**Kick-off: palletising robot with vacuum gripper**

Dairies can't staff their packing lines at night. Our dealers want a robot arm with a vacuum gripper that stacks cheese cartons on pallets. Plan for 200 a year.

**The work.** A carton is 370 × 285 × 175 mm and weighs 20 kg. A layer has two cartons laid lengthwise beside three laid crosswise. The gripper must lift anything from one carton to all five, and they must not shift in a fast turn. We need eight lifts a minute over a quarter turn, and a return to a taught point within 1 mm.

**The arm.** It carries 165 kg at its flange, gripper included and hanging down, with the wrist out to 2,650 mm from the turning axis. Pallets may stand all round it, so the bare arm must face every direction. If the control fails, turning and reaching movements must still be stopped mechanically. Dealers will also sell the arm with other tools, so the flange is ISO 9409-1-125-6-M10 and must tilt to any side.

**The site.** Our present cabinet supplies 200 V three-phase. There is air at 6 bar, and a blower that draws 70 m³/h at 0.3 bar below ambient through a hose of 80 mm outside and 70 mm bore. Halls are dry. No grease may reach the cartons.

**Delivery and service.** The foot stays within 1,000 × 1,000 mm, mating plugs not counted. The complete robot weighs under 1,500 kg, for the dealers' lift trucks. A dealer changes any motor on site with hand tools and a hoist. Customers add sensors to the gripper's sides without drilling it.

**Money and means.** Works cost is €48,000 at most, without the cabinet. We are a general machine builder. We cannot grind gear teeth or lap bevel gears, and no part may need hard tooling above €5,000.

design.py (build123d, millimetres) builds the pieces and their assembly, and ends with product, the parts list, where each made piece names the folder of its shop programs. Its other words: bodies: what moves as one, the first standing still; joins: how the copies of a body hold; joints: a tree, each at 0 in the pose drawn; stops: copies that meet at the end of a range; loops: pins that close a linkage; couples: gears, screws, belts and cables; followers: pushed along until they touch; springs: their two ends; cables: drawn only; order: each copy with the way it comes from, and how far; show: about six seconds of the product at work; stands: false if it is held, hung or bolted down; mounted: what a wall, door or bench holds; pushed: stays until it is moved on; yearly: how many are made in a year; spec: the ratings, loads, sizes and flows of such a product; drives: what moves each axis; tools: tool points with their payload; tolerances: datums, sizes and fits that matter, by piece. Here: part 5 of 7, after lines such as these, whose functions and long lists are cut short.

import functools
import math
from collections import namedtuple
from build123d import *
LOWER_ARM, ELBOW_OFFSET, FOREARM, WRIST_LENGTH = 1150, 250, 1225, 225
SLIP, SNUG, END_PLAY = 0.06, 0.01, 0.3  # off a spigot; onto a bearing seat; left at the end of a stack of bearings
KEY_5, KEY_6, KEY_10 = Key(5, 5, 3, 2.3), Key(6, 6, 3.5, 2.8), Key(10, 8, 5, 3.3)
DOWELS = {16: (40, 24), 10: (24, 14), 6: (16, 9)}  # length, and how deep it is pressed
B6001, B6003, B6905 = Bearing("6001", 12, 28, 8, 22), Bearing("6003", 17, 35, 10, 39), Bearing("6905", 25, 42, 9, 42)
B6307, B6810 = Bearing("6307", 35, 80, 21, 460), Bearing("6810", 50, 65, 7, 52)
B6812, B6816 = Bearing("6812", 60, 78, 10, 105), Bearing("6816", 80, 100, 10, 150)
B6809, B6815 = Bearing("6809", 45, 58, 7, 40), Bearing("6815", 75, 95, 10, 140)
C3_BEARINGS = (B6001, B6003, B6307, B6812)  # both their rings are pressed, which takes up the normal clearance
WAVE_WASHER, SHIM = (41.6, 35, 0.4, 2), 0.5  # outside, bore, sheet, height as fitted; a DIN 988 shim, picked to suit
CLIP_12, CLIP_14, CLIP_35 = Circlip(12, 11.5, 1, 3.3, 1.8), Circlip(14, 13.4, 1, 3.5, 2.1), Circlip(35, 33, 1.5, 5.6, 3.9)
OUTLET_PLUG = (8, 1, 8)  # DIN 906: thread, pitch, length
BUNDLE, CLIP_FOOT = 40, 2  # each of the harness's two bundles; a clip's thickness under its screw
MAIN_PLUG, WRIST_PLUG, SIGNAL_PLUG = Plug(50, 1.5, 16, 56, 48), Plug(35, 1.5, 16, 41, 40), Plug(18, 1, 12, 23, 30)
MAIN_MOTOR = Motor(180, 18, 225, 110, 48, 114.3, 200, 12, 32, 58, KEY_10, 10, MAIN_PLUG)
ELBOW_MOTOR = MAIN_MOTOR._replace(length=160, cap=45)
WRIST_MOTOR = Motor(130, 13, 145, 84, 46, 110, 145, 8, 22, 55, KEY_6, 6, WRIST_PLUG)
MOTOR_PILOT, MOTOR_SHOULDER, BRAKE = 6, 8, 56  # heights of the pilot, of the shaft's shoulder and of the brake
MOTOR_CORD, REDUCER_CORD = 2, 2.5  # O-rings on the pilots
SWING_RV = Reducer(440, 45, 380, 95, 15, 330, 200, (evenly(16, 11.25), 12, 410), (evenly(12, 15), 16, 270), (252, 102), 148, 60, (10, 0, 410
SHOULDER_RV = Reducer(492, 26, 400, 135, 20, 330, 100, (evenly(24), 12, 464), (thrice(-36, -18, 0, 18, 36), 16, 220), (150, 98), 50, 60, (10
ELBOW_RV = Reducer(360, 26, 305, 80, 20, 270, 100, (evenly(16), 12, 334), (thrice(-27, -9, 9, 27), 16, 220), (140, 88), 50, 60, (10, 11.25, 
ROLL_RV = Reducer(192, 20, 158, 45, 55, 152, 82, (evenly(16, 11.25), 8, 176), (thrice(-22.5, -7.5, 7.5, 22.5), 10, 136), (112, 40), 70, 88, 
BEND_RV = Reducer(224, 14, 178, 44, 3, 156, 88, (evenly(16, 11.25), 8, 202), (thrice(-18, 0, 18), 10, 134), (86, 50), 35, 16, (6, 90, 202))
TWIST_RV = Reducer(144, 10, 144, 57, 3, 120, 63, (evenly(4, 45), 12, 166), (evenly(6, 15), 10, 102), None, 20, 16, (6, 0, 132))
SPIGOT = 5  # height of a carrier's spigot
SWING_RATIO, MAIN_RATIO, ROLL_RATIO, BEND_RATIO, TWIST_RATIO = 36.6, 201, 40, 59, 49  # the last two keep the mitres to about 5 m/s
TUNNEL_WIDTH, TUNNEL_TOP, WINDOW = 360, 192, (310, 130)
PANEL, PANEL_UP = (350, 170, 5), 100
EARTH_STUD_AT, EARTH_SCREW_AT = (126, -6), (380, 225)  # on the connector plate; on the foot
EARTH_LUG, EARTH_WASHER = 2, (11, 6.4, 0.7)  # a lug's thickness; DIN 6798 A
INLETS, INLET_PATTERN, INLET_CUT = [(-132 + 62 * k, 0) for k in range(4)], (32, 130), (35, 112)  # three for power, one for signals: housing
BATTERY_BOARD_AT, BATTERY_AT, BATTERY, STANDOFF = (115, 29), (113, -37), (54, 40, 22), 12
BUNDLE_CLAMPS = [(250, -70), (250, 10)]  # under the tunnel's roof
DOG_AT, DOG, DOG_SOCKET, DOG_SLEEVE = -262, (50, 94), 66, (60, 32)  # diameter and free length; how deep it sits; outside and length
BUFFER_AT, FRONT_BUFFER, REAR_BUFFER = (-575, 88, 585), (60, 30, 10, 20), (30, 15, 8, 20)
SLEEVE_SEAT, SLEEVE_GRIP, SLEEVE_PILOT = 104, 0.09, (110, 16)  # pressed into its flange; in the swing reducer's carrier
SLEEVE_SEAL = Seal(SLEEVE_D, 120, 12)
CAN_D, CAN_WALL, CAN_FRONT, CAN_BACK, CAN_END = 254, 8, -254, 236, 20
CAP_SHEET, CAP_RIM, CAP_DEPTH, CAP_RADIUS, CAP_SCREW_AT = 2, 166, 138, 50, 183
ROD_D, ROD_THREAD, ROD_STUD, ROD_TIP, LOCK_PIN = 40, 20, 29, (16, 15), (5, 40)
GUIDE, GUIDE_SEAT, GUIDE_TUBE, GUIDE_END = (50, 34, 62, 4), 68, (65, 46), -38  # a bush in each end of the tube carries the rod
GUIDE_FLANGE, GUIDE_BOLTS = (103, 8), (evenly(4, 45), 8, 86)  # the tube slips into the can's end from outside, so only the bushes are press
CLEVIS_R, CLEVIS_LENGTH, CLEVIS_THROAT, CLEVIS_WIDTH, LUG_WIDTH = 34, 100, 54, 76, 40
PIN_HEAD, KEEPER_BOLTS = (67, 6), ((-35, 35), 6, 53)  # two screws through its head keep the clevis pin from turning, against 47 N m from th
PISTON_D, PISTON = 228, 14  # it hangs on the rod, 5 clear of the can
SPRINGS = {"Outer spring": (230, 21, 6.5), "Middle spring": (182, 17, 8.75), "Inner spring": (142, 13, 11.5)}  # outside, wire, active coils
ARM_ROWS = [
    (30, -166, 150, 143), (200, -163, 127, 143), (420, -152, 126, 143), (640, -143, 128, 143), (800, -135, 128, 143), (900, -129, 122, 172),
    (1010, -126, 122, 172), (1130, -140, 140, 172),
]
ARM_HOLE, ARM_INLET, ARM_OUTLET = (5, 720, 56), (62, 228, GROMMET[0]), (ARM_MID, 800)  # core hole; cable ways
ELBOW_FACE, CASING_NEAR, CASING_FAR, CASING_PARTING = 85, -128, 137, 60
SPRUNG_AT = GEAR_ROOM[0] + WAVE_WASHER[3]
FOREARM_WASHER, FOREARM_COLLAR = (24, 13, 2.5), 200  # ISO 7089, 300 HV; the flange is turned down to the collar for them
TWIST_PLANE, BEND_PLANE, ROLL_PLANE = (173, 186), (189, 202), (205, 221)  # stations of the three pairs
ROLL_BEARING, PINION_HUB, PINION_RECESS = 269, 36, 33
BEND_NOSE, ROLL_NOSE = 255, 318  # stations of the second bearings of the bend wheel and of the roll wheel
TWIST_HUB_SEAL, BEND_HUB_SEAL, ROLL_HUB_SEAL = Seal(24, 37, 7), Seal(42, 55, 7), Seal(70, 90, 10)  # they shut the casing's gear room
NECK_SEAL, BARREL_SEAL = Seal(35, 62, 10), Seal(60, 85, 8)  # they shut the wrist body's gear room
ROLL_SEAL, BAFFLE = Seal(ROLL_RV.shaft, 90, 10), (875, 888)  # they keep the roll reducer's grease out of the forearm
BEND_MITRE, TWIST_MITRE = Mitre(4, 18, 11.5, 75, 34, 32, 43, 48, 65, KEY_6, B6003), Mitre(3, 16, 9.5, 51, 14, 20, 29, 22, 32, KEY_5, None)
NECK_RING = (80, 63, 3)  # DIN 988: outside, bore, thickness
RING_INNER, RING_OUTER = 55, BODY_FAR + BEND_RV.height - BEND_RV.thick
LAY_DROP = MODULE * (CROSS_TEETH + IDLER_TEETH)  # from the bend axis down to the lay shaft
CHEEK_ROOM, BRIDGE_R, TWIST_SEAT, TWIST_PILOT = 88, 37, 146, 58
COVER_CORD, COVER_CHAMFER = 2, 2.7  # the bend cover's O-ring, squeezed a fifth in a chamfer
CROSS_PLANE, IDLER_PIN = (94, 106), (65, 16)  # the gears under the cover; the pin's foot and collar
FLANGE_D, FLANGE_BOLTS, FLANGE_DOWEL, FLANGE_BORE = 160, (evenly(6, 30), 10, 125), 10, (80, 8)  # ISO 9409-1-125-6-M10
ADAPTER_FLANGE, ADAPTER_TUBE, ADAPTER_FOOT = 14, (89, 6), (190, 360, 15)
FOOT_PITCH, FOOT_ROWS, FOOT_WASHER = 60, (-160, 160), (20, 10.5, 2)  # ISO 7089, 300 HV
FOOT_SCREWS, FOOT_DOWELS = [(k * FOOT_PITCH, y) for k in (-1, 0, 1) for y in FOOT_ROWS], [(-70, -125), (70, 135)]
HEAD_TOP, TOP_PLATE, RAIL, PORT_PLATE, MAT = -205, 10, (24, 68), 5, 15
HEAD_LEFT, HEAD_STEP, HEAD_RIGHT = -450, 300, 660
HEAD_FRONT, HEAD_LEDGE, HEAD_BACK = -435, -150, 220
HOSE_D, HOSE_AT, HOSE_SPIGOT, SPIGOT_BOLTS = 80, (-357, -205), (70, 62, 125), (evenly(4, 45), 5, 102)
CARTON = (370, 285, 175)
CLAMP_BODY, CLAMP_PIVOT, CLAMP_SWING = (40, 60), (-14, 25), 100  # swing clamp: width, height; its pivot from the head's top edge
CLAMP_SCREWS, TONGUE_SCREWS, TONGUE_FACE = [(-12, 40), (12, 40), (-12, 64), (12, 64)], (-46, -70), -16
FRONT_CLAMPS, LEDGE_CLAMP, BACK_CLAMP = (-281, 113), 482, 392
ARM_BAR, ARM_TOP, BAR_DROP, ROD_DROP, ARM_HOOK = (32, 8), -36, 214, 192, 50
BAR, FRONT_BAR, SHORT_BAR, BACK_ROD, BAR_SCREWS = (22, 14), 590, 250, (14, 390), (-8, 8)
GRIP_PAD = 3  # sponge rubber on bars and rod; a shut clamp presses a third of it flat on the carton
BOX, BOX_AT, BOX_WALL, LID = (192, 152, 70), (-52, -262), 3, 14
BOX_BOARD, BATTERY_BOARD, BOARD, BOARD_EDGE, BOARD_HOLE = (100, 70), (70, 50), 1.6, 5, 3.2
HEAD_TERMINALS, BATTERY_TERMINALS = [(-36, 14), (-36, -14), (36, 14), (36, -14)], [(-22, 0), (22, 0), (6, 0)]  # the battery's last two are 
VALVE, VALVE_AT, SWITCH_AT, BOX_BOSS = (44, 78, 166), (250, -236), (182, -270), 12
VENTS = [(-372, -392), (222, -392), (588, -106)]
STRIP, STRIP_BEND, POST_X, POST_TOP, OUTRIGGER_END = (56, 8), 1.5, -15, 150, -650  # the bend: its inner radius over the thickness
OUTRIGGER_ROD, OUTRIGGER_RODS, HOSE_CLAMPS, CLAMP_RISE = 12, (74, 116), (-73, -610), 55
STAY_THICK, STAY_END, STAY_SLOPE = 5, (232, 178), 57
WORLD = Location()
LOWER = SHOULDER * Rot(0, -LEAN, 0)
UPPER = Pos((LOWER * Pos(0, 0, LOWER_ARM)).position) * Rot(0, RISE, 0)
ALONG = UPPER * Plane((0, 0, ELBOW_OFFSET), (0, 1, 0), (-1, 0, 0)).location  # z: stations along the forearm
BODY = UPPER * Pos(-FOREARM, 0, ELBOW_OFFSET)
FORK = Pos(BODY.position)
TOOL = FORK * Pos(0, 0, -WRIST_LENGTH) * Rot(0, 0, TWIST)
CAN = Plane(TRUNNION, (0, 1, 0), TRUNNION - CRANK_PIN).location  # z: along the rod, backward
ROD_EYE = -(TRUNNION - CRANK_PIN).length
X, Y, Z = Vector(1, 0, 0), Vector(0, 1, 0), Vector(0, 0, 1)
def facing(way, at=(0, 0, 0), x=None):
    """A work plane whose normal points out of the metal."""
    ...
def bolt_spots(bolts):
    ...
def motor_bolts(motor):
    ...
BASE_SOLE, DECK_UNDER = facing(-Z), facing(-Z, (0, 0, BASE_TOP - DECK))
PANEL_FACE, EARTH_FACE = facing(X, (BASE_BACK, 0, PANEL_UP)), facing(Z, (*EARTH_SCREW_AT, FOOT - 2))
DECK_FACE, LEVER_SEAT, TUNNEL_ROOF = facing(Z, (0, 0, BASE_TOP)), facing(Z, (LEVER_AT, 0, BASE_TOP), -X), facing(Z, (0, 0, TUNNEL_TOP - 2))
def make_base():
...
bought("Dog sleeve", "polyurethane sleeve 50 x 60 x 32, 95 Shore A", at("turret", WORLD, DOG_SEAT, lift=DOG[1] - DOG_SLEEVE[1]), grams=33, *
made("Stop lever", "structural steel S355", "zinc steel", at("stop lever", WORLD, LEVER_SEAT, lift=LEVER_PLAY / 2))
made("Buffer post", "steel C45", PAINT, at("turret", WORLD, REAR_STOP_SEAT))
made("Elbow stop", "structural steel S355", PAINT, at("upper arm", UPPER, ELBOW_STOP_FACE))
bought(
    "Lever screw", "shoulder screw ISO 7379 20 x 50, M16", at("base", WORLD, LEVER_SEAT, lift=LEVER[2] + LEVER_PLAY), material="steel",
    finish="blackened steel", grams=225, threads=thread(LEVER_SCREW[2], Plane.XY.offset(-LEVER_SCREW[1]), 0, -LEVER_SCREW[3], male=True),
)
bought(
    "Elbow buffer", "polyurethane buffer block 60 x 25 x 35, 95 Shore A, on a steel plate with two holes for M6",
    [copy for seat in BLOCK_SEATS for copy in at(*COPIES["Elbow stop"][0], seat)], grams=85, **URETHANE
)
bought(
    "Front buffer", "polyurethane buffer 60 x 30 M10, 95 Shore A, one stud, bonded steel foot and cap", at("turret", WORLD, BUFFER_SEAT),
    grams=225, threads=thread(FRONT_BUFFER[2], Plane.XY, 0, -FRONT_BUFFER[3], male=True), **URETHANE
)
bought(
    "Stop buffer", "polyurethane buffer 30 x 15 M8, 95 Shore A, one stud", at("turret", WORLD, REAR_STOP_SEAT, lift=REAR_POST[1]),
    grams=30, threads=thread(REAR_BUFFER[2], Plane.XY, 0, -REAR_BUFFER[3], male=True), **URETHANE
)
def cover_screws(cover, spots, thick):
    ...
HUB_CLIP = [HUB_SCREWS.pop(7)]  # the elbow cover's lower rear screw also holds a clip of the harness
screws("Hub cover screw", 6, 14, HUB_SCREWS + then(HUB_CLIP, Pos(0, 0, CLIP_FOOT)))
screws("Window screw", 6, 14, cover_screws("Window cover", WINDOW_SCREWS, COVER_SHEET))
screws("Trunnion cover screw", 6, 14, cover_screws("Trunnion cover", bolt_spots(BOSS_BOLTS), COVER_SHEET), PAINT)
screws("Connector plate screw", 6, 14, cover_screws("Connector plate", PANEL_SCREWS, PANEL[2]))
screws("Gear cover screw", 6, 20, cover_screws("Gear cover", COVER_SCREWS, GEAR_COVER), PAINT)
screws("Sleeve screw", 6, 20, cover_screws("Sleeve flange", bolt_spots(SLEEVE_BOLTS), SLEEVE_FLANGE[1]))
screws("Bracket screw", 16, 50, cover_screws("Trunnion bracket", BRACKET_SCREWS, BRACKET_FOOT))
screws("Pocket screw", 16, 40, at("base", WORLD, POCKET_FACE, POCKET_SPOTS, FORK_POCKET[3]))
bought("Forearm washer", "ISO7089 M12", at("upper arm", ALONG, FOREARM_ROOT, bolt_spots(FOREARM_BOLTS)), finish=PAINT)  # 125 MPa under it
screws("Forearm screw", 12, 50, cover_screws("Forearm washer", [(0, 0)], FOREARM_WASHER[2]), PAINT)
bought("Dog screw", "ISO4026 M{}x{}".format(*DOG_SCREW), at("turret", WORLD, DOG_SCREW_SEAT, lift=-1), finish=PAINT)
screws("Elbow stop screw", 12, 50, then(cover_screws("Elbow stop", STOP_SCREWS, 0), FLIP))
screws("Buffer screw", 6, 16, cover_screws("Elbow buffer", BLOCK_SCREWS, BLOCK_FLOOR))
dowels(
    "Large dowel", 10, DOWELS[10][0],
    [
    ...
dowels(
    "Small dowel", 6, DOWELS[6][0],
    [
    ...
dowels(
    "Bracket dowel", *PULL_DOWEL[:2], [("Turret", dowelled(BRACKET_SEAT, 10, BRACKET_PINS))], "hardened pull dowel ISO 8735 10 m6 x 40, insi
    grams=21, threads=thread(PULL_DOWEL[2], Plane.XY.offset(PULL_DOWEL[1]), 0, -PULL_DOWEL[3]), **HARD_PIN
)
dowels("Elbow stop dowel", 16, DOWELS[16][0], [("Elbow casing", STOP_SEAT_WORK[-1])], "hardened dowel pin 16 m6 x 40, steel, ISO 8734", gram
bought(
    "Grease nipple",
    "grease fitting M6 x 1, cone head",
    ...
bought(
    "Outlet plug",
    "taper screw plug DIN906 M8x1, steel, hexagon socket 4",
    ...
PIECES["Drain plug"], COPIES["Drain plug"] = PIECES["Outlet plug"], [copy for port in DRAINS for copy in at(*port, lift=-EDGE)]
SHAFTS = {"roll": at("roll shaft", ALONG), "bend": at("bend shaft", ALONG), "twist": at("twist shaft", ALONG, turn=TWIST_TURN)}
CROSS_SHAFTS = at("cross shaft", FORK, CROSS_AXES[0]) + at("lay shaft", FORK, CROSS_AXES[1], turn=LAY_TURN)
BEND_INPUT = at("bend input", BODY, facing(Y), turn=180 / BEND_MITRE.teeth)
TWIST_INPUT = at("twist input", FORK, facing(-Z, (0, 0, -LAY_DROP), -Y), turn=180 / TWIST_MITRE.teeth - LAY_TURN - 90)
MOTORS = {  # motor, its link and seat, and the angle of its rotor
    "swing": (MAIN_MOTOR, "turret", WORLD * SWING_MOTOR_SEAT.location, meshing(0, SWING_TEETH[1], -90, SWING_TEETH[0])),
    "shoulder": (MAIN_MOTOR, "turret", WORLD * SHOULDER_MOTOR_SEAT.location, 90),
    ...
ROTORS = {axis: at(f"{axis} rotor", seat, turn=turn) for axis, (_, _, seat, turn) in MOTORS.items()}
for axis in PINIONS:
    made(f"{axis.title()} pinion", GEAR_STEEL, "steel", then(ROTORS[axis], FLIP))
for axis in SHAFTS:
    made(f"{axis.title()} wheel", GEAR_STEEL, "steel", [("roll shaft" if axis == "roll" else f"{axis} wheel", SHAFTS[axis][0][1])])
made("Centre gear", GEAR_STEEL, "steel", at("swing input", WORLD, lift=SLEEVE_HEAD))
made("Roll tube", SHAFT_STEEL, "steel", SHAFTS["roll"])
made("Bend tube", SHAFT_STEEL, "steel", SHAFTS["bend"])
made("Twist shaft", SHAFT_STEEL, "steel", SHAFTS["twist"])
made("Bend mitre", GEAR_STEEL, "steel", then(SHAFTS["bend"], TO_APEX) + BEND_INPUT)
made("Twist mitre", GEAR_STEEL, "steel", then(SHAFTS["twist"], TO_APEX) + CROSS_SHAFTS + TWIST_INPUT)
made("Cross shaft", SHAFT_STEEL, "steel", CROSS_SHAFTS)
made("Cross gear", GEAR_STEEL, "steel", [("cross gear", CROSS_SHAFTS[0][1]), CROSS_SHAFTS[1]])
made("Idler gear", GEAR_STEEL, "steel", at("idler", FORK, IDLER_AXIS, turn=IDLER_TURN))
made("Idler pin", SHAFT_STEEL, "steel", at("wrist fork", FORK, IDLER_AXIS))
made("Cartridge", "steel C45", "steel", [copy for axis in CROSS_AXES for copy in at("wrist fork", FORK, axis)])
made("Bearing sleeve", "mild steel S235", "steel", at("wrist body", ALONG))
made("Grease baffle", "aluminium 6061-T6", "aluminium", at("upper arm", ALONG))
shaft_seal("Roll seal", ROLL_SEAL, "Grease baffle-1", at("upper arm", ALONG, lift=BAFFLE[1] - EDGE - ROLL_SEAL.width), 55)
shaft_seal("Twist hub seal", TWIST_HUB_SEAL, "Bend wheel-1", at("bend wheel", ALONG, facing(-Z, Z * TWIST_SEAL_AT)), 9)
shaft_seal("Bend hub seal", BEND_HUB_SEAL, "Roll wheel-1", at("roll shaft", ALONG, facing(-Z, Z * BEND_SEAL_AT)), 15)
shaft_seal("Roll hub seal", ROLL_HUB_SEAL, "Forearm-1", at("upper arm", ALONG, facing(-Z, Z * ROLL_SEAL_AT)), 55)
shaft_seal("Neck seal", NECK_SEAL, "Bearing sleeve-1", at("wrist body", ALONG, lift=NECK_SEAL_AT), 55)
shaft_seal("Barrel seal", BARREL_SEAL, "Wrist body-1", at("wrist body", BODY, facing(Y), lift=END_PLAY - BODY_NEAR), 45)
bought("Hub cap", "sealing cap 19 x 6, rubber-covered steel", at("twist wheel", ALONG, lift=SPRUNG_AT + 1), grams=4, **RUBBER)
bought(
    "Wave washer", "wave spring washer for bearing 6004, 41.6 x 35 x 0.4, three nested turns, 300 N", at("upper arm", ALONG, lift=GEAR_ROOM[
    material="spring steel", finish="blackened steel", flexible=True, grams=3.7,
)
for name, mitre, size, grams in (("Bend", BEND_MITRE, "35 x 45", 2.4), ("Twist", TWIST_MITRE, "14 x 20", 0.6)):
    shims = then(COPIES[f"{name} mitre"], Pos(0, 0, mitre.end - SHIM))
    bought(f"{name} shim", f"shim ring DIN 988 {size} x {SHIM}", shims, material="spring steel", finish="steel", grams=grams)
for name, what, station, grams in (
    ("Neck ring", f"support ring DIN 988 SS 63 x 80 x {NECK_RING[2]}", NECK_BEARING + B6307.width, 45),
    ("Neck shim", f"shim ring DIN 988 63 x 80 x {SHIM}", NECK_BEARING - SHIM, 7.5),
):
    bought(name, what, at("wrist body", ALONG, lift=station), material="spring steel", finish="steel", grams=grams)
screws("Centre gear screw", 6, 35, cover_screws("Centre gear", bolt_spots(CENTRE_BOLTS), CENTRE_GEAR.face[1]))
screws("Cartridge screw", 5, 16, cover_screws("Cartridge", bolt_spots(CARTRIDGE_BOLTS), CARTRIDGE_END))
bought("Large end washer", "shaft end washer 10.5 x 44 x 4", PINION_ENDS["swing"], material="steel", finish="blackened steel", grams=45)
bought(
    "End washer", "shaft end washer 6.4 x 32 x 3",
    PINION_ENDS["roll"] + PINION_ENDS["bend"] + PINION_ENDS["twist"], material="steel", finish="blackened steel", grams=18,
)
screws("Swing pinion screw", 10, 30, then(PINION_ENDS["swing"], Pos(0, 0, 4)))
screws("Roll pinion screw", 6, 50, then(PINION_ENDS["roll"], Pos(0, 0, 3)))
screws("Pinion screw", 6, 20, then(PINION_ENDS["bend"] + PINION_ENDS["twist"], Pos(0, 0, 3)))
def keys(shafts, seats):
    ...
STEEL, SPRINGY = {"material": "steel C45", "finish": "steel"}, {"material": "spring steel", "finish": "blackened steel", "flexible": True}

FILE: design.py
bought("Gear key", "parallel key DIN6885 A 5 x 5 x 16", keys(CROSS_SHAFTS, CROSS_SHAFT.keyseats[1:]), grams=3, **STEEL)
PIN_PLACE = at("balancer rod", CAN, facing(X, (0, 0, ROD_EYE)))
bought(
    "Large circlip", "shaft circlip DIN 471 35 x 1.5",
    then(SHAFTS["bend"], Pos(0, 0, NECK_BEARING - CLIP_35.thick)) + then(PIN_PLACE, FLIP * Pos(0, 0, CLEVIS_PIN.grooves[0].start)), grams=4, **SPRINGY
)
bought("Gear circlip", "shaft circlip DIN 471 14 x 1", then(CROSS_SHAFTS, Pos(0, 0, CROSS_PLANE[1])), grams=0.7, **SPRINGY)
bought("Idler circlip", "shaft circlip DIN 471 12 x 1", at("wrist fork", FORK, IDLER_AXIS, lift=IDLER_END), grams=0.5, **SPRINGY)

# Each bearing: its place, the copy in its bore and the copy round it
CARTRIDGE_SEATS = [FORK * axis.offset(z).location for axis in CROSS_AXES for z in (TWIST_MITRE.end, CARTRIDGE_END - B6003.width)]
BEARINGS = {
    B6905: [
        (ALONG * Pos(0, 0, SPRUNG_AT), "Twist wheel-1", "Elbow casing-1"), (ALONG * Pos(0, 0, BEND_PLANE[0]), "Twist wheel-1", "Bend wheel-1")
    ],
    B6810: [(ALONG * Pos(0, 0, ROLL_PLANE[0]), "Bend wheel-1", "Roll wheel-1")],
    B6809: [(ALONG * Pos(0, 0, BEND_NOSE), "Bend wheel-1", "Roll wheel-1")],
    B6816: [(ALONG * Pos(0, 0, ROLL_BEARING), "Roll wheel-1", "Forearm-1")],
    B6815: [(ALONG * Pos(0, 0, ROLL_NOSE), "Roll wheel-1", "Forearm-1")],
    B6307: [(ALONG * Pos(0, 0, NECK_BEARING), "Bend tube-1", "Wrist body-1")],
    B6812: [(BODY * CROSS_AXES[0].offset(BARREL_BEARING).location, "Cartridge-1", "Wrist body-1")],
    B6003: [
        (ALONG * Pos(0, 0, TUBE_END), "Twist shaft-1", "Bend mitre-1"),
        *[(seat, f"Cross shaft-{k // 2 + 1}", f"Cartridge-{k // 2 + 1}") for k, seat in enumerate(CARTRIDGE_SEATS)],
    ],
    B6001: [(FORK * IDLER_AXIS.offset(z).location, "Idler pin-1", "Idler gear-1") for z in IDLER_BEARINGS],
}


def copy_of(copy):
    name, _, number = copy.rpartition("-")
    return COPIES[name][int(number) - 1]


for bearing, uses in BEARINGS.items():
    what = f"deep groove ball bearing {bearing.name}-2RS{' C3' if bearing in C3_BEARINGS else ''}, {bearing.bore} x {bearing.d} x {bearing.width}"
    for side, column, share in (("inner", 1, 0.35), ("outer", 2, 0.65)):
        bought(
            f"Bearing {bearing.name} {side} ring", what, [(copy_of(use[column])[0], use[0]) for use in uses], material="bearing steel",
            finish="ground steel", grams=round(share * bearing.grams),
        )

# ---------------------------------------------------------------- motors
MOTOR_KINDS = {  # name, rating, kg
    MAIN_MOTOR: ("Main", "5.5 kW, 35 N m, 42 A", 29),
    ELBOW_MOTOR: ("Elbow", "4.4 kW, 28 N m, 33 A", 22),
    WRIST_MOTOR: ("Wrist", "1.8 kW, 11.5 N m, 17 A", 10),
}
for motor, (kind, rating, kg) in MOTOR_KINDS.items():
    what, axes = f"AC servo motor 200 V {rating}, 4000 rpm at most, with shaft seal, 24 V brake and absolute encoder", [
        axis for axis in MOTORS if MOTORS[axis][0] == motor
    ]
    stators = [MOTORS[axis][1:3] for axis in axes]
    power, signal = sockets(motor)
    bought(f"{kind} stator", what, stators, material="steel", finish=BLACK, grams=560 * kg)
    bought(
        f"{kind} brake", what, stators, material="steel", finish=BLACK, grams=190 * kg,
        threads=thread(motor.plug.thread, power, 0, motor.plug.socket, male=True, pitch=motor.plug.pitch),
    )
    bought(
        f"{kind} encoder", what, stators, material="aluminium", finish=BLACK, grams=30 * kg,
        threads=thread(SIGNAL_PLUG.thread, signal, 0, SIGNAL_PLUG.socket, male=True, pitch=SIGNAL_PLUG.pitch),
    )
    bought(
        f"{kind} rotor", what, [ROTORS[axis][0] for axis in axes], grams=220 * kg,
        threads=thread(motor.end_screw, Plane.XY, -motor.reach, 30 - motor.reach), **STEEL
    )
SOCKETS = {
    axis: [(plug, link, seat * socket.location) for plug, socket in zip((motor.plug, SIGNAL_PLUG), sockets(motor))]
    for axis, (motor, link, seat, _) in MOTORS.items()
}
for name, plug, amps in (("Main power plug", MAIN_PLUG, 120), ("Wrist power plug", WRIST_PLUG, 46), ("Encoder plug", SIGNAL_PLUG, 3)):
    plugs = [socket[1:] for pair in SOCKETS.values() for socket in pair if socket[0] == plug]
    bought(
        name,
        f"keyed circular plug M{plug.thread}, {amps} A, with cable clamp", plugs, material="zinc", finish="#2b2d2b paint", grams=3 * plug.d,
        threads=thread(plug.thread, Plane.XY, 2, plug.socket, pitch=plug.pitch),
    )
MOTOR_SCREWS = {
    "Swing motor screw": (30, ["swing"]), "Main motor screw": (35, ["shoulder"]), "Elbow motor screw": (40, ["elbow"]),
    "Wrist motor screw": (30, list(WRIST_DRIVES)),
}
for name, (length, axes) in MOTOR_SCREWS.items():
    motor, seats = MOTORS[axes[0]][0], [MOTORS[axis][1:3] for axis in axes]
    screws(name, motor.screw, length, then(seats, *[Pos(x, y, motor.flange) for x, y in bolt_spots(motor_bolts(motor))]), "zinc steel")
for size, motor, axes in (("Main", MAIN_MOTOR, ("swing", "shoulder", "elbow")), ("Wrist", WRIST_MOTOR, WRIST_DRIVES)):
    seats = [MOTORS[axis][1:3] for axis in axes]
    bought(
        f"{size} motor O-ring", f"O-ring {round(motor.pilot - 4)} x {MOTOR_CORD} NBR", then(seats, Pos(0, 0, -MOTOR_PILOT / 2)),
        material="rubber NBR", finish="black rubber", grams=1.4,
    )

# ---------------------------------------------------------------- reducers
BEND_MOUNT = facing(-Y, (0, RING_OUTER + BEND_RV.thick, 0), -X)
REDUCERS = {  # sizes, rating; kg and place of case, carrier and input
    "Swing": (
        SWING_RV, f"hollow, {SWING_RATIO} to 1, 3140 N m", (29, 50, 3.5), at("turret", WORLD, SWING_MOUNT), at("base", WORLD, SWING_MOUNT),
        at("swing input", WORLD, SWING_MOUNT),
    ),
    "Shoulder": (
        SHOULDER_RV, f"{MAIN_RATIO} to 1, 5400 N m", (38, 66, 1), at("turret", WORLD, SHOULDER_MOUNT), at("lower arm", LOWER, facing(Y)),
        at("shoulder rotor", WORLD, SHOULDER_MOUNT),
    ),
    "Elbow": (
        ELBOW_RV, f"{MAIN_RATIO} to 1, 4410 N m", (16, 39, 1), at("upper arm", UPPER, ELBOW_MOUNT),
        at("lower arm", LOWER, facing(Y, (0, ELBOW_FACE, LOWER_ARM))), at("elbow rotor", UPPER, ELBOW_MOUNT),
    ),
    "Roll": (
        ROLL_RV, f"hollow, {ROLL_RATIO} to 1, 980 N m", (2.3, 10.5, 1.2), at("upper arm", ALONG, ROLL_MOUNT), at("wrist body", ALONG, ROLL_MOUNT),
        at("roll shaft", ALONG, ROLL_MOUNT),
    ),
    "Bend": (
        BEND_RV, f"{BEND_RATIO} to 1, 1080 N m", (3.3, 6.2, 0.5), at("wrist fork", FORK, BEND_MOUNT), at("wrist body", BODY, BEND_MOUNT),
        then(BEND_INPUT, Pos(0, 0, BEND_MOUNT.origin.Y) * FLIP),
    ),
    "Twist": (
        TWIST_RV, f"{TWIST_RATIO} to 1, 520 N m", (2.7, 4.2, 0.1), at("wrist fork", FORK, TWIST_MOUNT),
        at("tool", TOOL, facing(-Z, (0, 0, WRIST_LENGTH - TWIST_SEAT))), then(TWIST_INPUT, Pos(0, 0, TWIST_SEAT - LAY_DROP)),
    ),
}
for axis, (rv, rating, kg, case, carrier, shaft) in REDUCERS.items():
    what, d = f"cycloidal reducer with main bearings and lip seal, {rating}", rv.carrier_bolts[1]
    face_threads = [] if rv == BEND_RV else thread(d, Plane.XY, rv.height, rv.height - 2.2 * d, bolt_spots(rv.carrier_bolts))
    bought(f"{axis} reducer case", what, case, material="steel", finish=PAINT, grams=1000 * kg[0])
    bought(f"{axis} reducer carrier", what, carrier, material="steel", finish=PAINT if rv.flange < 300 else "steel", grams=1000 * kg[1], threads=face_threads)
    bought(f"{axis} reducer input", what, shaft, grams=1000 * kg[2], **STEEL)
    if rv.pilot > 10:
        bought(
            f"{axis} O-ring", f"O-ring {rv.body - 5} x {REDUCER_CORD} NBR", then(case, Pos(0, 0, -7)), material="rubber NBR", finish="black rubber",
            grams=round(rv.body / 55),
        )
bought(
    "Tube key", "parallel key DIN6885 A 6 x 6 x 18", keys(SHAFTS["bend"], BEND_SHAFT.keyseats) + keys(COPIES["Bend reducer input"], BEND_STUB[3:]),
    grams=5, **STEEL
)
bought(
    "Short key", "parallel key DIN6885 A 5 x 5 x 10",
    keys(SHAFTS["twist"], TWIST_SHAFT.keyseats) + keys(CROSS_SHAFTS, CROSS_SHAFT.keyseats[:1]) + keys(COPIES["Twist reducer input"], TWIST_STUB[3:]),
    grams=2, **STEEL
)
PIECES["Swing reducer carrier"]["threads"] += thread(6, Plane.XY.offset(SWING_RV.height + SPIGOT), 0, -14, bolt_spots(SLEEVE_BOLTS))
PIECES["Twist reducer carrier"]["threads"] += thread(OUTLET_PLUG[0], Plane.XY.offset(TWIST_RV.height + SPIGOT), 0, -OUTLET_PLUG[2] - 4, pitch=OUTLET_PLUG[1])
PIECES["Swing reducer input"]["threads"] = thread(6, Plane.XY.offset(-SWING_RV.reach), 0, 18, bolt_spots(CENTRE_BOLTS))
for axis, length in (("Swing", 65), ("Shoulder", 50), ("Elbow", 50), ("Roll", 40), ("Twist", 30)):
    rv = REDUCERS[axis][0]
    screws(f"{axis} case screw", rv.case_bolts[1], length, cover_screws(f"{axis} reducer case", bolt_spots(rv.case_bolts), rv.thick), PAINT)
screws("Bend case screw", 8, 35, cover_screws("Bend cover", BEND_CASE_SCREWS, 0), PAINT)
screws("Bend cover screw", 8, 35, cover_screws("Bend cover", BEND_COVER_SCREWS, 8), PAINT)
bought(
    "Cover O-ring", f"O-ring {BEND_RV.body - 3} x {COVER_CORD} NBR", cover_screws("Bend cover", [(0, 0)], 0.4 * COVER_CORD), material="rubber NBR",
    finish="black rubber", grams=2,
)
screws("Swing carrier screw", 16, 60, at("base", WORLD, DECK_UNDER, bolt_spots(SWING_RV.carrier_bolts)))
screws("Shoulder carrier screw", 16, 60, at("lower arm", LOWER, HUB_FLOORS[0], bolt_spots(SHOULDER_RV.carrier_bolts)))
screws("Elbow carrier screw", 16, 60, at("lower arm", LOWER, HUB_FLOORS[1], bolt_spots(ELBOW_RV.carrier_bolts)))
screws("Roll carrier screw", 10, 35, at("wrist body", BODY, BODY_FLANGE_FACE, bolt_spots(ROLL_RV.carrier_bolts)), PAINT)
screws("Bend carrier screw", 10, 50, then(cover_screws("Bend reducer carrier", bolt_spots(BEND_RV.carrier_bolts), 13 - BEND_RV.pilot), FLIP))
screws("Twist carrier screw", 10, 30, at("tool", TOOL, facing(-Z), bolt_spots(TWIST_RV.carrier_bolts), -11))

# ---------------------------------------------------------------- balancer
made("Balancer can", "structural steel S355", PAINT, at("balancer", CAN))
made("Can end", "structural steel S355", PAINT, at("balancer", CAN))
made("Can back", "structural steel S355", PAINT, at("balancer", CAN, lift=CAN_BACK))
made("Guide tube", "steel C45", "blackened steel", at("balancer", CAN))
made("Trunnion boss", "structural steel S355", PAINT, at("balancer", CAN, facing(-X)) + at("balancer", CAN, facing(X)))
made("Trunnion", SHAFT_STEEL, "ground steel", COPIES["Trunnion boss"])
made("Balancer cap", "steel DC01", PAINT, at("balancer", CAN))
made(
    "Balancer rod", SHAFT_STEEL, "chrome", at("balancer rod", CAN), threads=[t for span in ROD_THREADS for t in thread(ROD_THREAD, Plane.XY, *span, male=True)]
)
made("Spring piston", "steel C45", "blackened steel", at("balancer rod", CAN))
made("Clevis", "steel C45", "blackened steel", at("balancer rod", CAN, lift=ROD_EYE), threads=thread(ROD_THREAD, Plane.XY.offset(CLEVIS_LENGTH), 0, -ROD_STUD - 4))
made("Clevis pin", SHAFT_STEEL, "ground steel", then(PIN_PLACE, FLIP))
for name in SPRINGS:
    made(name, "spring steel", "blackened steel", at("balancer", CAN, lift=SPRING_ENDS[name][0]))
BRONZE = {"material": "bronze", "finish": "bronze"}
bought(
    "Guide bush", "flanged bronze bush 40 x 50 x 38, graphite plugs",
    at("balancer", CAN, GUIDE_FACE) + at("balancer", CAN, lift=GUIDE_END), grams=250, **BRONZE
)
bought(
    "Lock pin", "slotted spring pin ISO 8752 5 x 40", at("balancer rod", CAN, facing(Y, (0, 0, ROD_START - LOCK_PIN_AT))), material="spring steel",
    finish="blackened steel", grams=4,
)
bought(
    "Pivot bush", "flanged bronze bush 35 x 44 x 22, graphite plugs",
    at("turret", WORLD, NEAR_BUSH) + at("turret", WORLD, FAR_BUSH) + [copy for face in LUG_FACES for copy in at("lower arm", LOWER, face)], grams=120,
    **BRONZE
)
bought("Piston nut", "ISO7040 M20", at("balancer rod", CAN, lift=PISTON_AT + PISTON))
screws("Guide screw", 8, 20, at("balancer", CAN, GUIDE_FACE, bolt_spots(GUIDE_BOLTS)))
screws("Keeper screw", 6, 16, at(*COPIES["Clevis pin"][0], PIN_HEAD_FACE, bolt_spots(KEEPER_BOLTS)))

screws("Cap screw", 6, 10, [copy for hole in CAP_HOLES for copy in at("balancer", CAN, hole, lift=CAP_R + CAP_SHEET - CAN_D / 2)], PAINT)

# ---------------------------------------------------------------- electrics of the arm
PANEL_BACK = then(COPIES["Connector plate"], *[Pos(x, y, 0) * FLIP for x, y in (BATTERY_BOARD_AT, BATTERY_AT, *STANDOFFS, *BATTERY_SCREWS)])
made("Battery board", "FR4", "green plastic", then(PANEL_BACK[:1], Pos(0, 0, STANDOFF)))
# The second socket takes the new pack before the old comes out; the diodes keep one pack from charging the other
bought(
    "Battery socket", "two-pole locking socket for the battery pack's lead", cover_screws("Battery board", BATTERY_TERMINALS[1:], BOARD),
    material="PA6", finish="black plastic", grams=0.8,
)
bought(
    "Battery diode", "Schottky diode 1 A, SMA case", cover_screws("Battery board", [(x, y + 8) for x, y in BATTERY_TERMINALS[1:]], BOARD),
    material="PA6", finish="black plastic", grams=0.1,
)
bought(
    "Battery pack",
    "encoder battery pack, lithium thionyl chloride 3.6 V 8 Ah, with fuse and lead", PANEL_BACK[1:2], material="ABS", finish="black plastic",
    grams=110,
)
bought(
    "Standoff", "hexagon standoff M3 x 12, female-female, brass", PANEL_BACK[2:6], material="brass", finish="brass", grams=2,
    threads=thread(3, Plane.XY, 0, STANDOFF),
)
bought(
    "Base connector", "heavy-duty connector 24 B, coded, bulkhead housing; six power contacts 120 A, six of 16 A, and earth",
    cover_screws("Connector plate", INLETS[:3], PANEL[2]), material="aluminium", finish="grey paint", grams=520,
)
bought(
    "Signal connector", "heavy-duty modular connector 24 B, bulkhead housing; five modules of twelve 10 A contacts, and one for air",
    cover_screws("Connector plate", INLETS[3:], PANEL[2]), material="aluminium", finish="grey paint", grams=330,
)
bought(
    "Service outlet", "outlet box with an M18 signal socket and a 10 mm air coupling", at("upper arm", UPPER, SERVICE_SEAT), material="PA6",
    finish="black plastic", grams=140, threads=thread(SIGNAL_PLUG.thread, SERVICE_PORTS[0], 0, SIGNAL_PLUG.socket, male=True, pitch=SIGNAL_PLUG.pitch),
)
PIECES["Head cable plug"], COPIES["Head cable plug"] = PIECES["Encoder plug"], then(COPIES["Service outlet"], SERVICE_PORTS[0].location)
screws("Connector screw", 4, 8, cover_screws("Connector plate", INLET_SCREWS, PANEL[2] + 4))
screws("Battery screw", 4, 8, then(PANEL_BACK[6:], Pos(0, 0, 3)))
screws("Standoff screw", 3, 10, cover_screws("Connector plate", STANDOFFS, PANEL[2]))
# Earth: behind the plate, on its front and on the base's foot, each on a face that is masked from the paint. The fourth lug takes the site's conductor
EARTH_FACES = then(cover_screws("Connector plate", [EARTH_STUD_AT], 0), FLIP * Rot(0, 0, 180), Pos(0, 0, PANEL[2])) + at("base", WORLD, EARTH_FACE)
EARTHS = then(EARTH_FACES, Pos(0, 0, EARTH_WASHER[2])) + at("base", WORLD, EARTH_FACE, lift=EARTH_WASHER[2] + EARTH_LUG, turn=180)
bought("Earth washer", "serrated lock washer DIN 6798 A 6.4", EARTH_FACES, material="spring steel", finish="zinc steel", grams=0.4)
bought("Earth lug", "bare ring terminal 10 mm2, M6", EARTHS, material="copper", finish="tin", grams=3.6)
screws("Earth screw", 6, 20, then(EARTHS[1::2], Pos(0, 0, EARTH_LUG)), "zinc steel")
bought("Earth nut", "ISO4032 M6", then(EARTHS[:1], Pos(0, 0, EARTH_LUG)))
ARM_WAYS = [facing(-Y, (ARM_INLET[0], ARM_ROWS[1][3], ARM_INLET[1])), facing(X, (ARM_ROWS[4][2] - 1, *ARM_OUTLET))]
bought(
    "Trunk grommet",
    "split rubber grommet for a 62 mm hole, 62 x 40, 14 mm wall",
    [copy for way in ARM_WAYS for copy in at("lower arm", LOWER, way)], material="rubber NBR", finish="black rubber", grams=35,
)
TRUNK_CLIPS = [
    *[copy for seat in TURRET_CLIPS for copy in at("turret", WORLD, seat)], *[copy for seat in (CASING_CLIP, ROOF_CLIP) for copy in at("upper arm", UPPER, seat)]
]
bought(
    "Trunk clip",
    "cable clamp 40 with a long leg, steel with rubber lining, for M6", TRUNK_CLIPS + HUB_CLIP, material="steel", finish="black rubber", grams=26,
)
bought("Lead clip", "cable clamp 8, steel with rubber lining, for M6", at("upper arm", UPPER, LEAD_CLIP_SEAT), material="steel", finish="zinc steel", grams=7)
screws("Clip screw", 6, 12, then(TRUNK_CLIPS + COPIES["Lead clip"], Pos(0, 0, CLIP_FOOT)))
bought(
    "Bundle clamp", "pipe clamp 40 with rubber lining and M8 boss", then(at("base", WORLD, spots=BUNDLE_CLAMPS, lift=PANEL_UP + WINDOW[1] / 2), FLIP),
    material="steel", finish="zinc steel", grams=80, threads=thread(8, Plane.XY, 0, 13),
)
screws("Bundle clamp screw", 8, 35, at("base", WORLD, TUNNEL_ROOF, BUNDLE_CLAMPS), "zinc steel")

# ---------------------------------------------------------------- head
HEAD_FACE = Plane.XY.offset(HEAD_TOP)
made("Adapter flange", "structural steel S355", "zinc steel", at("tool", TOOL))
made("Adapter tube", "structural steel S355", "zinc steel", at("tool", TOOL, HEAD_FACE, lift=ADAPTER_FOOT[2]))
made("Adapter foot", "structural steel S355", "zinc steel", at("tool", TOOL, HEAD_FACE))
made("Top plate", "aluminium 6061-T6", "aluminium", at("tool", TOOL, lift=RAIL_TOP))
made("Nut bar", "structural steel S355", "zinc steel", at("tool", TOOL, spots=[(0, y) for y in FOOT_ROWS], lift=RAIL_TOP))
made("Port plate", "aluminium 6061-T6", "aluminium", at("tool", TOOL, lift=MAT_UNDER + MAT))
made("Sealing mat", "foam", "black rubber", at("tool", TOOL, lift=MAT_UNDER))
made("Hose spigot", "aluminium 6061-T6", "aluminium", at("tool", TOOL, HEAD_FACE, [HOSE_AT]))
for name, runs in RAILS.items():
    made(name, "aluminium 6063-T6", "aluminium", [("tool", TOOL * place) for _, place in runs])
made("Rail cap", "aluminium 6061-T6", "aluminium", at("tool", TOOL, facing(Y, (HEAD_STEP - RAIL[0] / 2 + 5, HEAD_LEDGE + RAIL[0], RAIL_UNDER + RAIL[1] / 2))))
bought("Flange dowel", "ISO2338 10x20", at("tool", TOOL, spots=DOWEL_SPOT, lift=-10))
bought("Foot dowel", "ISO2338 10x20", at("tool", TOOL, spots=FOOT_DOWELS, lift=RAIL_TOP))
screws("Adapter screw", 10, 30, at("tool", TOOL, facing(-Z), bolt_spots(FLANGE_BOLTS), ADAPTER_FLANGE), "zinc steel")
bought("Foot washer", "ISO7089 M10", cover_screws("Adapter foot", FOOT_SCREWS, ADAPTER_FOOT[2]), finish="zinc steel")
screws("Foot screw", 10, 40, cover_screws("Foot washer", [(0, 0)], FOOT_WASHER[2]), "zinc steel")  # class 10.9, at 35 kN
bought("Top screw", "ISO10642 M5x20", at("tool", TOOL, HEAD_FACE, TOP_SCREWS), finish="stainless steel")
bought("Port screw", "ISO10642 M5x16", then(cover_screws("Port plate", RAIL_SCREWS, 0), FLIP), finish="stainless steel")
screws("Spigot screw", 5, 14, cover_screws("Hose spigot", bolt_spots(SPIGOT_BOLTS), 6), "stainless steel")
bought(
    "Relief valve", "vacuum relief valve M12 with filter cap", at("tool", TOOL, HEAD_FACE, VENTS), material="PA6", finish="black plastic", grams=25,
    threads=thread(12, Plane.XY, 0, -10, male=True),
)
bought(
    "Carton", "carton of cheese, 20 kg",
    at("tool", TOOL, spots=[(HEAD_STEP - k * (CARTON[0] + 2), HEAD_FRONT) for k in (0, 1)], lift=MAT_UNDER), material="card", finish="#8f7550 paint",
    grams=20000, prop=True,
)

CLAMP_BODIES, CLAMP_OPEN = ("front clamp", "front clamp", "ledge clamp", "back clamp"), (0, 0, CLAMP_SWING, 0)
STIRRUPS = [
    (body, TOOL * clamp * Pos(0, *CLAMP_PIVOT) * Rot(-angle, 0, 0) * Pos(0, *CLAMP_PIVOT).inverse())
    for body, clamp, angle in zip(CLAMP_BODIES, CLAMPS, CLAMP_OPEN)
]
TONGUES = then(STIRRUPS, facing(-Y, (0, TONGUE_FACE, 0), -Z).location)
SWING_CLAMP = "pneumatic swing clamp actuator, cylinder 32, toggle lock, 100 degrees, 40 N m at 6 bar, with switches"
bought("Swing clamp", SWING_CLAMP, [("tool", TOOL * clamp) for clamp in CLAMPS], material="aluminium", finish="aluminium", grams=1050)
bought(
    "Clamp stirrup", SWING_CLAMP, STIRRUPS, material="steel", finish="blackened steel", grams=380,
    threads=thread(5, facing(Y, (0, TONGUE_FACE, 0), Z), 0, 13, [(z, 0) for z in TONGUE_SCREWS]),
)
made("Clamp arm", "stainless steel 304", "stainless steel", TONGUES[:2])
made("Hooked arm", "stainless steel 304", "stainless steel", TONGUES[2:3])
made("Rod arm", "stainless steel 304", "stainless steel", TONGUES[3:])
made("Front bar", "stainless steel 304", "stainless steel", then(TONGUES[:1], Pos(BAR_DROP, (FRONT_CLAMPS[1] - FRONT_CLAMPS[0]) / 2, 0)))
made("Short bar", "stainless steel 304", "stainless steel", then(TONGUES[2:3], Pos(BAR_DROP, 0, 0)))
made("Back rod", "mild steel S235", "black paint", then(TONGUES[3:], Pos(ROD_DROP, 0, 0)))
PADS = {"Front bar": (BAR[0], FRONT_BAR), "Short bar": (BAR[0], SHORT_BAR), "Back rod": (8, BACK_ROD[1])}
for name, (width, length) in PADS.items():
    bought(
        f"{name} pad", f"self-adhesive sponge rubber strip {width} x {GRIP_PAD}, {length} long", then(COPIES[name], Pos(0, 0, -BAR[1])),
        material="rubber EPDM", finish="black rubber", grams=round(width * length / 600),
    )
screws("Clamp screw", 6, 50, cover_screws("Swing clamp", CLAMP_SCREWS, CLAMP_BODY[1] - 20), "stainless steel")
ARM_SCREWS = [copy for tongue, drop in zip(TONGUES, (BAR_DROP, BAR_DROP, BAR_DROP, ROD_DROP)) for copy in at(*tongue, spots=arm_spots(drop), lift=ARM_BAR[1])]
screws("Arm screw", 5, 16, ARM_SCREWS, "stainless steel")

GLANDS = [facing(side * X, (side * BOX[0] / 2, y, 44)) for side, y in ((-1, 40), (-1, -4), (1, 34), (1, 4))]
ENCLOSURE = {"material": "ABS", "finish": "#8f9a98 plastic"}
BOX_THREADS = thread(4, Plane.XY, BOX[2], BOX[2] - 14, corners_of(BOX, 8)) + thread(3, Plane.XY, BOX_BOSS, BOX_WALL, corners_of(BOX_BOARD, BOARD_EDGE))
bought(
    "Junction box", "enclosure 192 x 152 x 84, IP65, with feet",
    at("tool", TOOL, facing(-Y, (*BOX_AT, HEAD_TOP + BOX[1] / 2))), grams=290, threads=BOX_THREADS, **ENCLOSURE
)
bought("Box lid", "lid of enclosure 192 x 152", then(COPIES["Junction box"], Pos(0, 0, BOX[2])), grams=130, **ENCLOSURE)
bought(
    "Cable gland", "cable gland M16 x 1.5, nylon",
    then(COPIES["Junction box"], *[gland.location for gland in GLANDS]), material="PA6", finish="black plastic", grams=8,
    threads=thread(16, Plane.XY, 0, -8, male=True, pitch=1.5),
)
bought(
    "Gland nut", "lock nut of cable gland M16 x 1.5, nylon", then(COPIES["Cable gland"], Pos(0, 0, -BOX_WALL) * FLIP), material="PA6",
    finish="black plastic", grams=1.5, threads=thread(16, Plane.XY, 0, 5, pitch=1.5),
)
made("Head board", "FR4", "green plastic", then(COPIES["Junction box"], Pos(0, 0, BOX_BOSS)))
bought(
    "Valve block", "block of three 5/2 solenoid valves, 24 V 1.5 W", at("tool", TOOL, HEAD_FACE, [VALVE_AT], turn=90), material="aluminium",
    finish="aluminium", grams=950,
)
bought(
    "Vacuum switch", "vacuum switch 24 V, on a port block with a face seal", at("tool", TOOL, HEAD_FACE, [SWITCH_AT], turn=90), material="aluminium",
    finish="light grey paint", grams=220,
)
screws("Lid screw", 4, 20, cover_screws("Box lid", corners_of(BOX, 8), LID - 6), "stainless steel")
screws(
    "Board screw", 3, 8,
    cover_screws("Battery board", corners_of(BATTERY_BOARD, BOARD_EDGE), BOARD) + cover_screws("Head board", corners_of(BOX_BOARD, BOARD_EDGE), BOARD),
)
screws("Unit screw", 5, 12, at("tool", TOOL, HEAD_FACE, BOX_SCREWS + VALVE_SCREWS, 3) + cover_screws("Service outlet", SERVICE_SCREWS, 3), "stainless steel")

# ---------------------------------------------------------------- hose outrigger
POST = UPPER * POST_SEAT.location
ROD_SPOTS, ROD_LENGTH = [(0, z) for z in OUTRIGGER_RODS], POST_X - OUTRIGGER_END + 36
made("Outrigger post", "structural steel S355", "zinc steel", at("upper arm", POST))
made("Outrigger end", "structural steel S355", "zinc steel", at("upper arm", POST))
made("Hose stay", "mild steel S235", PAINT, at("upper arm", UPPER, STAY_SEAT))
bought("Outrigger rod", f"ROD M{OUTRIGGER_ROD}x{ROD_LENGTH}", at("upper arm", POST, facing(X), ROD_SPOTS, POST_X + 18), finish="brass")
bought(
    "Outrigger nut", f"ISO4032 M{OUTRIGGER_ROD}",
    [copy for x in (POST_X, OUTRIGGER_END) for way in (1, -1) for copy in at("upper arm", POST, facing(way * X, (x, 0, 0), way * Y), ROD_SPOTS, STRIP[1] / 2)],
)
HOSE_SEATS = at("upper arm", POST, spots=[(x, 0) for x in HOSE_CLAMPS], lift=POST_TOP) + at("upper arm", UPPER, STAY_SEAT, [STAY_END], STAY_THICK, -STAY_SLOPE)
bought("Hose clamp", "pipe clamp 80 with M8 boss", HOSE_SEATS, material="steel", finish="blackened steel", grams=140, threads=thread(8, Plane.XY, 0, 13))
screws("Hose clamp screw", 8, 16, then(HOSE_SEATS[:2], Pos(0, 0, -STRIP[1]) * FLIP) + then(HOSE_SEATS[2:], Pos(0, 0, -STAY_THICK) * FLIP), "zinc steel")
screws("Post screw", 8, 20, cover_screws("Outrigger post", POST_SCREWS, STRIP[1]), "zinc steel")
screws("Stay screw", 8, 16, cover_screws("Hose stay", STAY_SCREWS, STAY_THICK), "zinc steel")

# ================================================================ suction hose
RIB_PITCH, RIB_DEPTH, STRAP = 16, 1.8, (24, 2.5)
RISER_FOOT = HEAD_TOP + HOSE_SPIGOT[2] - 50
RISER = [(-398, -226, 93), (-403, -225, 200), (-356, -196, 352), (-199, -110, 500), (-87, -51, 545)]  # from the tool face
HOSE_CROWN, HOSE_KNEE = (-1152, 0, 609), [(-143, 0, 593), (-4, 0, 480), (130, -10, 325)]  # from the elbow
HOSE_TAIL, TAIL_WAY = [(361, -15, -9), (518, -15, -177), (742, -15, -329)], Vector(2, 0, -1)
HOSE_END = (780, -15, 1200)  # nothing holds it here: it hangs on in a free loop of some metres to the blower
HOSE_CUFF, CUFF_AT = (81, 70), 52  # the coupling band, and how far past the stay's clamp it lies
RISER_STRAPS = [(38, 35), (228, 35), (337, 55), (500, 90), (735, 90), (857, 50)]  # how far along the hose; where the air tube lies round it
ARM_STRAPS = [(12, 45), (300, 15), (450, 10), (648, 5), (826, 5)]
AIR_TUBE, HEAD_CABLE = 10, 8


def hose_run(*points):
    """A curve through points, of which the first and the last are held: (place, direction)."""
    return Edge.make_spline([points[0][0], *map(Vector, points[1:-1]), points[-1][0]], [points[0][1], points[-1][1]])


HOSE_GRIPS = [(grip.position, grip.x_axis.direction) for _, seat in HOSE_SEATS for grip in [UPPER.inverse() * seat * Pos(0, 0, CLAMP_RISE)]]
SPIGOT_TIP = Vector(*HOSE_AT, HEAD_TOP + HOSE_SPIGOT[2])
RISER_PATH = Wire([Edge.make_line((*HOSE_AT, RISER_FOOT), SPIGOT_TIP), hose_run((SPIGOT_TIP, Z), *RISER[:-1], (Vector(RISER[-1]), Vector(9, 4.5, 3)))])
ARM_PATH = Wire(
    [
        hose_run((Vector(HOSE_CROWN), Vector(6, 0, 1)), HOSE_GRIPS[1]),
        hose_run(HOSE_GRIPS[1], HOSE_GRIPS[0]),
        hose_run(HOSE_GRIPS[0], *HOSE_KNEE, HOSE_GRIPS[2]),
        hose_run(HOSE_GRIPS[2], *HOSE_TAIL[:-1], (Vector(HOSE_TAIL[-1]), TAIL_WAY)),
    ]
)


def across(path, distance):
    """The plane square to the hose; its x looks to the near side."""
    share = min(distance / path.length, 1)
    way = path % share
    return Plane(path @ share, way * way.Y - Y, way)


def ribbed_hose(path):
    count = 2 * round(path.length / RIB_PITCH)
    planes = [across(path, path.length * k / count) for k in range(count + 1)]
    ribs = [Wire.make_circle(HOSE_D / 2 - RIB_DEPTH * (k % 2), plane) for k, plane in enumerate(planes)]
    bore = [Wire.make_circle(HOSE_SPIGOT[0] / 2, plane) for plane in planes[::2]]
    walls = [face for rings in (ribs, bore) for face in Shell.make_loft(rings, ruled=True).faces()]
    return Solid(Shell(walls + [Face(ribs[k], [bore[k]]) for k in (0, -1)]))


def make_head_hose():
    return ribbed_hose(RISER_PATH)


def make_arm_hose():
    return ribbed_hose(ARM_PATH)


def make_hose_strap():
    with BuildPart() as strap:
        with BuildSketch():
            for grow, mode in ((2 * STRAP[1], Mode.ADD), (-0.4, Mode.SUBTRACT)):
                Circle((HOSE_D + grow) / 2, mode=mode)
                with Locations((HOSE_D / 2 + 1, 0)):
                    RectangleRounded(2 * AIR_TUBE + 1 + grow, AIR_TUBE + HEAD_CABLE + 4 + grow, 5 + grow / 2, mode=mode)
        extrude(amount=STRAP[0] / 2, both=True)
    return strap.part


HOSE_COLOUR = "#e2cbb4 plastic"
for name, body, frame, path in (("Head hose", "tool", TOOL, RISER_PATH), ("Arm hose", "upper arm", UPPER, ARM_PATH)):
    bought(
        name,
        f"ribbed polyurethane suction hose 70 x 80, {path.length:.0f} long", at(body, frame), material="TPU", finish=HOSE_COLOUR,
        grams=round(0.9 * path.length),
    )
bought(
    "Hose clip", "worm-drive hose clip DIN 3017, 70 to 90 x 12", at("tool", TOOL, spots=[HOSE_AT], lift=RISER_FOOT + 16), material="stainless steel",
    finish="stainless steel", grams=30,
)
bought(
    "Hose cuff", "hose coupling band 80 x 70, stainless steel",
    at("upper arm", UPPER, across(ARM_PATH, ARM_PATH.length * ARM_PATH.param_at_point(HOSE_GRIPS[2][0]) + CUFF_AT)), material="stainless steel",
    finish="stainless steel", flexible=True, grams=98,
)
STRAPS = [
    copy
    for body, frame, path, straps in (("tool", TOOL, RISER_PATH, RISER_STRAPS), ("upper arm", UPPER, ARM_PATH, ARM_STRAPS))
    for distance, angle in straps
    for copy in at(body, frame, across(path, distance), turn=angle)
]
bought("Hose strap", "hook-and-loop strap 24 x 400", STRAPS, material="fabric", finish="black rubber", grams=10)


def placed(name, piece):
    return [place * piece for _, place in COPIES[name]]

if __name__ == "__main__":
    assembly = Compound(children=[
        *placed("Base", make_base()),  # Base
        *placed("Fork pocket", make_fork_pocket()),  # Fork pocket
        *placed("Turret", make_turret()),  # Turret
        *placed("Trunnion bracket", make_trunnion_bracket()),  # Trunnion bracket
        *placed("Lower arm", make_lower_arm()),  # Lower arm
        *placed("Elbow casing", make_elbow_casing()),  # Elbow casing
        *placed("Forearm", make_forearm()),  # Forearm
        *placed("Wrist body", make_wrist_body()),  # Wrist body
        *placed("Wrist fork", make_wrist_fork()),  # Wrist fork
        *placed("Tool flange", make_tool_flange()),  # Tool flange
        *placed("Hub cover", make_hub_cover()),  # Hub cover
        *placed("Window cover", make_window_cover()),  # Window cover
        *placed("Trunnion cover", make_trunnion_cover()),  # Trunnion cover
        *placed("Connector plate", make_connector_plate()),  # Connector plate
        *placed("Gear cover", make_gear_cover()),  # Gear cover
        *placed("Bend cover", make_bend_cover()),  # Bend cover
        *placed("Cable sleeve", make_cable_sleeve()),  # Cable sleeve
        *placed("Sleeve flange", make_sleeve_flange()),  # Sleeve flange
        *placed("Sleeve seal", lip_seal(SLEEVE_SEAL)),  # Sleeve seal
        *placed("Sleeve O-ring", o_ring(SLEEVE_PILOT[0], REDUCER_CORD)),  # Sleeve O-ring
        *placed("Swing dog", make_swing_dog()),  # Swing dog
        *placed("Dog sleeve", ring(DOG_SLEEVE[0], DOG[0], 0, DOG_SLEEVE[1])),  # Dog sleeve
        *placed("Stop lever", make_stop_lever()),  # Stop lever
        *placed("Buffer post", make_buffer_post()),  # Buffer post
        *placed("Elbow stop", make_elbow_stop()),  # Elbow stop
        *placed("Lever screw", make_lever_screw()),  # Lever screw
        *placed("Elbow buffer", make_elbow_buffer()),  # Elbow buffer
        *placed("Front buffer", stud_buffer(*FRONT_BUFFER)),  # Front buffer
        *placed("Stop buffer", stud_buffer(*REAR_BUFFER)),  # Stop buffer
        *placed("Hub cover screw", cap_screw(6, 14)),  # Hub cover screw
        *placed("Window screw", cap_screw(6, 14)),  # Window screw
        *placed("Trunnion cover screw", cap_screw(6, 14)),  # Trunnion cover screw
        *placed("Connector plate screw", cap_screw(6, 14)),  # Connector plate screw
        *placed("Gear cover screw", cap_screw(6, 20)),  # Gear cover screw
        *placed("Sleeve screw", cap_screw(6, 20)),  # Sleeve screw
        *placed("Bracket screw", cap_screw(16, 50)),  # Bracket screw
        *placed("Pocket screw", cap_screw(16, 40)),  # Pocket screw
        *placed("Forearm washer", ring(*FOREARM_WASHER[:2], 0, FOREARM_WASHER[2])),  # Forearm washer
        *placed("Forearm screw", cap_screw(12, 50)),  # Forearm screw
        *placed("Dog screw", make_set_screw()),  # Dog screw
        *placed("Elbow stop screw", cap_screw(12, 50)),  # Elbow stop screw
        *placed("Buffer screw", cap_screw(6, 16)),  # Buffer screw
        *placed("Large dowel", plain_rod(10, 0, DOWELS[10][0])),  # Large dowel
        *placed("Small dowel", plain_rod(6, 0, DOWELS[6][0])),  # Small dowel
        *placed("Bracket dowel", make_pull_dowel()),  # Bracket dowel
        *placed("Elbow stop dowel", plain_rod(16 + SNUG, 0, DOWELS[16][0])),  # Elbow stop dowel
        *placed("Grease nipple", make_grease_nipple()),  # Grease nipple
        *placed("Outlet plug", make_outlet_plug()),  # Outlet plug
        *placed("Drain plug", make_outlet_plug()),  # Drain plug
        *placed("Swing pinion", make_swing_pinion()),  # Swing pinion
        *placed("Roll pinion", make_roll_pinion()),  # Roll pinion
        *placed("Bend pinion", make_bend_pinion()),  # Bend pinion
        *placed("Twist pinion", make_twist_pinion()),  # Twist pinion
        *placed("Roll wheel", make_roll_wheel()),  # Roll wheel
        *placed("Bend wheel", make_bend_wheel()),  # Bend wheel
        *placed("Twist wheel", make_twist_wheel()),  # Twist wheel
        *placed("Centre gear", make_centre_gear()),  # Centre gear
        *placed("Roll tube", make_roll_tube()),  # Roll tube
        *placed("Bend tube", make_bend_tube()),  # Bend tube
        *placed("Twist shaft", make_twist_shaft()),  # Twist shaft
        *placed("Bend mitre", make_bend_mitre()),  # Bend mitre
        *placed("Twist mitre", make_twist_mitre()),  # Twist mitre
        *placed("Cross shaft", make_cross_shaft()),  # Cross shaft
        *placed("Cross gear", make_cross_gear()),  # Cross gear
        *placed("Idler gear", make_idler_gear()),  # Idler gear
        *placed("Idler pin", make_idler_pin()),  # Idler pin
        *placed("Cartridge", make_cartridge()),  # Cartridge
        *placed("Bearing sleeve", make_bearing_sleeve()),  # Bearing sleeve
        *placed("Grease baffle", make_grease_baffle()),  # Grease baffle
        *placed("Roll seal", lip_seal(ROLL_SEAL)),  # Roll seal
        *placed("Twist hub seal", lip_seal(TWIST_HUB_SEAL)),  # Twist hub seal
        *placed("Bend hub seal", lip_seal(BEND_HUB_SEAL)),  # Bend hub seal
        *placed("Roll hub seal", lip_seal(ROLL_HUB_SEAL)),  # Roll hub seal
        *placed("Neck seal", lip_seal(NECK_SEAL)),  # Neck seal
        *placed("Barrel seal", lip_seal(BARREL_SEAL)),  # Barrel seal
        *placed("Hub cap", make_hub_cap()),  # Hub cap
        *placed("Wave washer", make_wave_washer()),  # Wave washer
        *placed("Bend shim", ring(45, 35.1, 0, SHIM)),  # Bend shim
        *placed("Twist shim", ring(20, 14.1, 0, SHIM)),  # Twist shim
        *placed("Neck ring", ring(NECK_RING[0] - 0.1, NECK_RING[1], 0, NECK_RING[2])),  # Neck ring
        *placed("Neck shim", ring(NECK_RING[0] - 0.1, NECK_RING[1], 0, SHIM)),  # Neck shim
        *placed("Centre gear screw", cap_screw(6, 35)),  # Centre gear screw
        *placed("Cartridge screw", cap_screw(5, 16)),  # Cartridge screw
        *placed("Large end washer", ring(44, 10.5, 0, 4)),  # Large end washer
        *placed("End washer", ring(32, 6.4, 0, 3)),  # End washer
        *placed("Swing pinion screw", cap_screw(10, 30)),  # Swing pinion screw
        *placed("Roll pinion screw", cap_screw(6, 50)),  # Roll pinion screw
        *placed("Pinion screw", cap_screw(6, 20)),  # Pinion screw
        *placed("Tube key", parallel_key(KEY_6, 18)),  # Tube key
        *placed("Short key", parallel_key(KEY_5, 10)),  # Short key
        *placed("Gear key", parallel_key(KEY_5, 16)),  # Gear key
        *placed("Large circlip", circlip(CLIP_35)),  # Large circlip
        *placed("Gear circlip", circlip(CLIP_14)),  # Gear circlip
        *placed("Idler circlip", circlip(CLIP_12)),  # Idler circlip
        *placed("Bearing 6905 inner ring", inner_ring(B6905)),  # Bearing 6905 inner ring
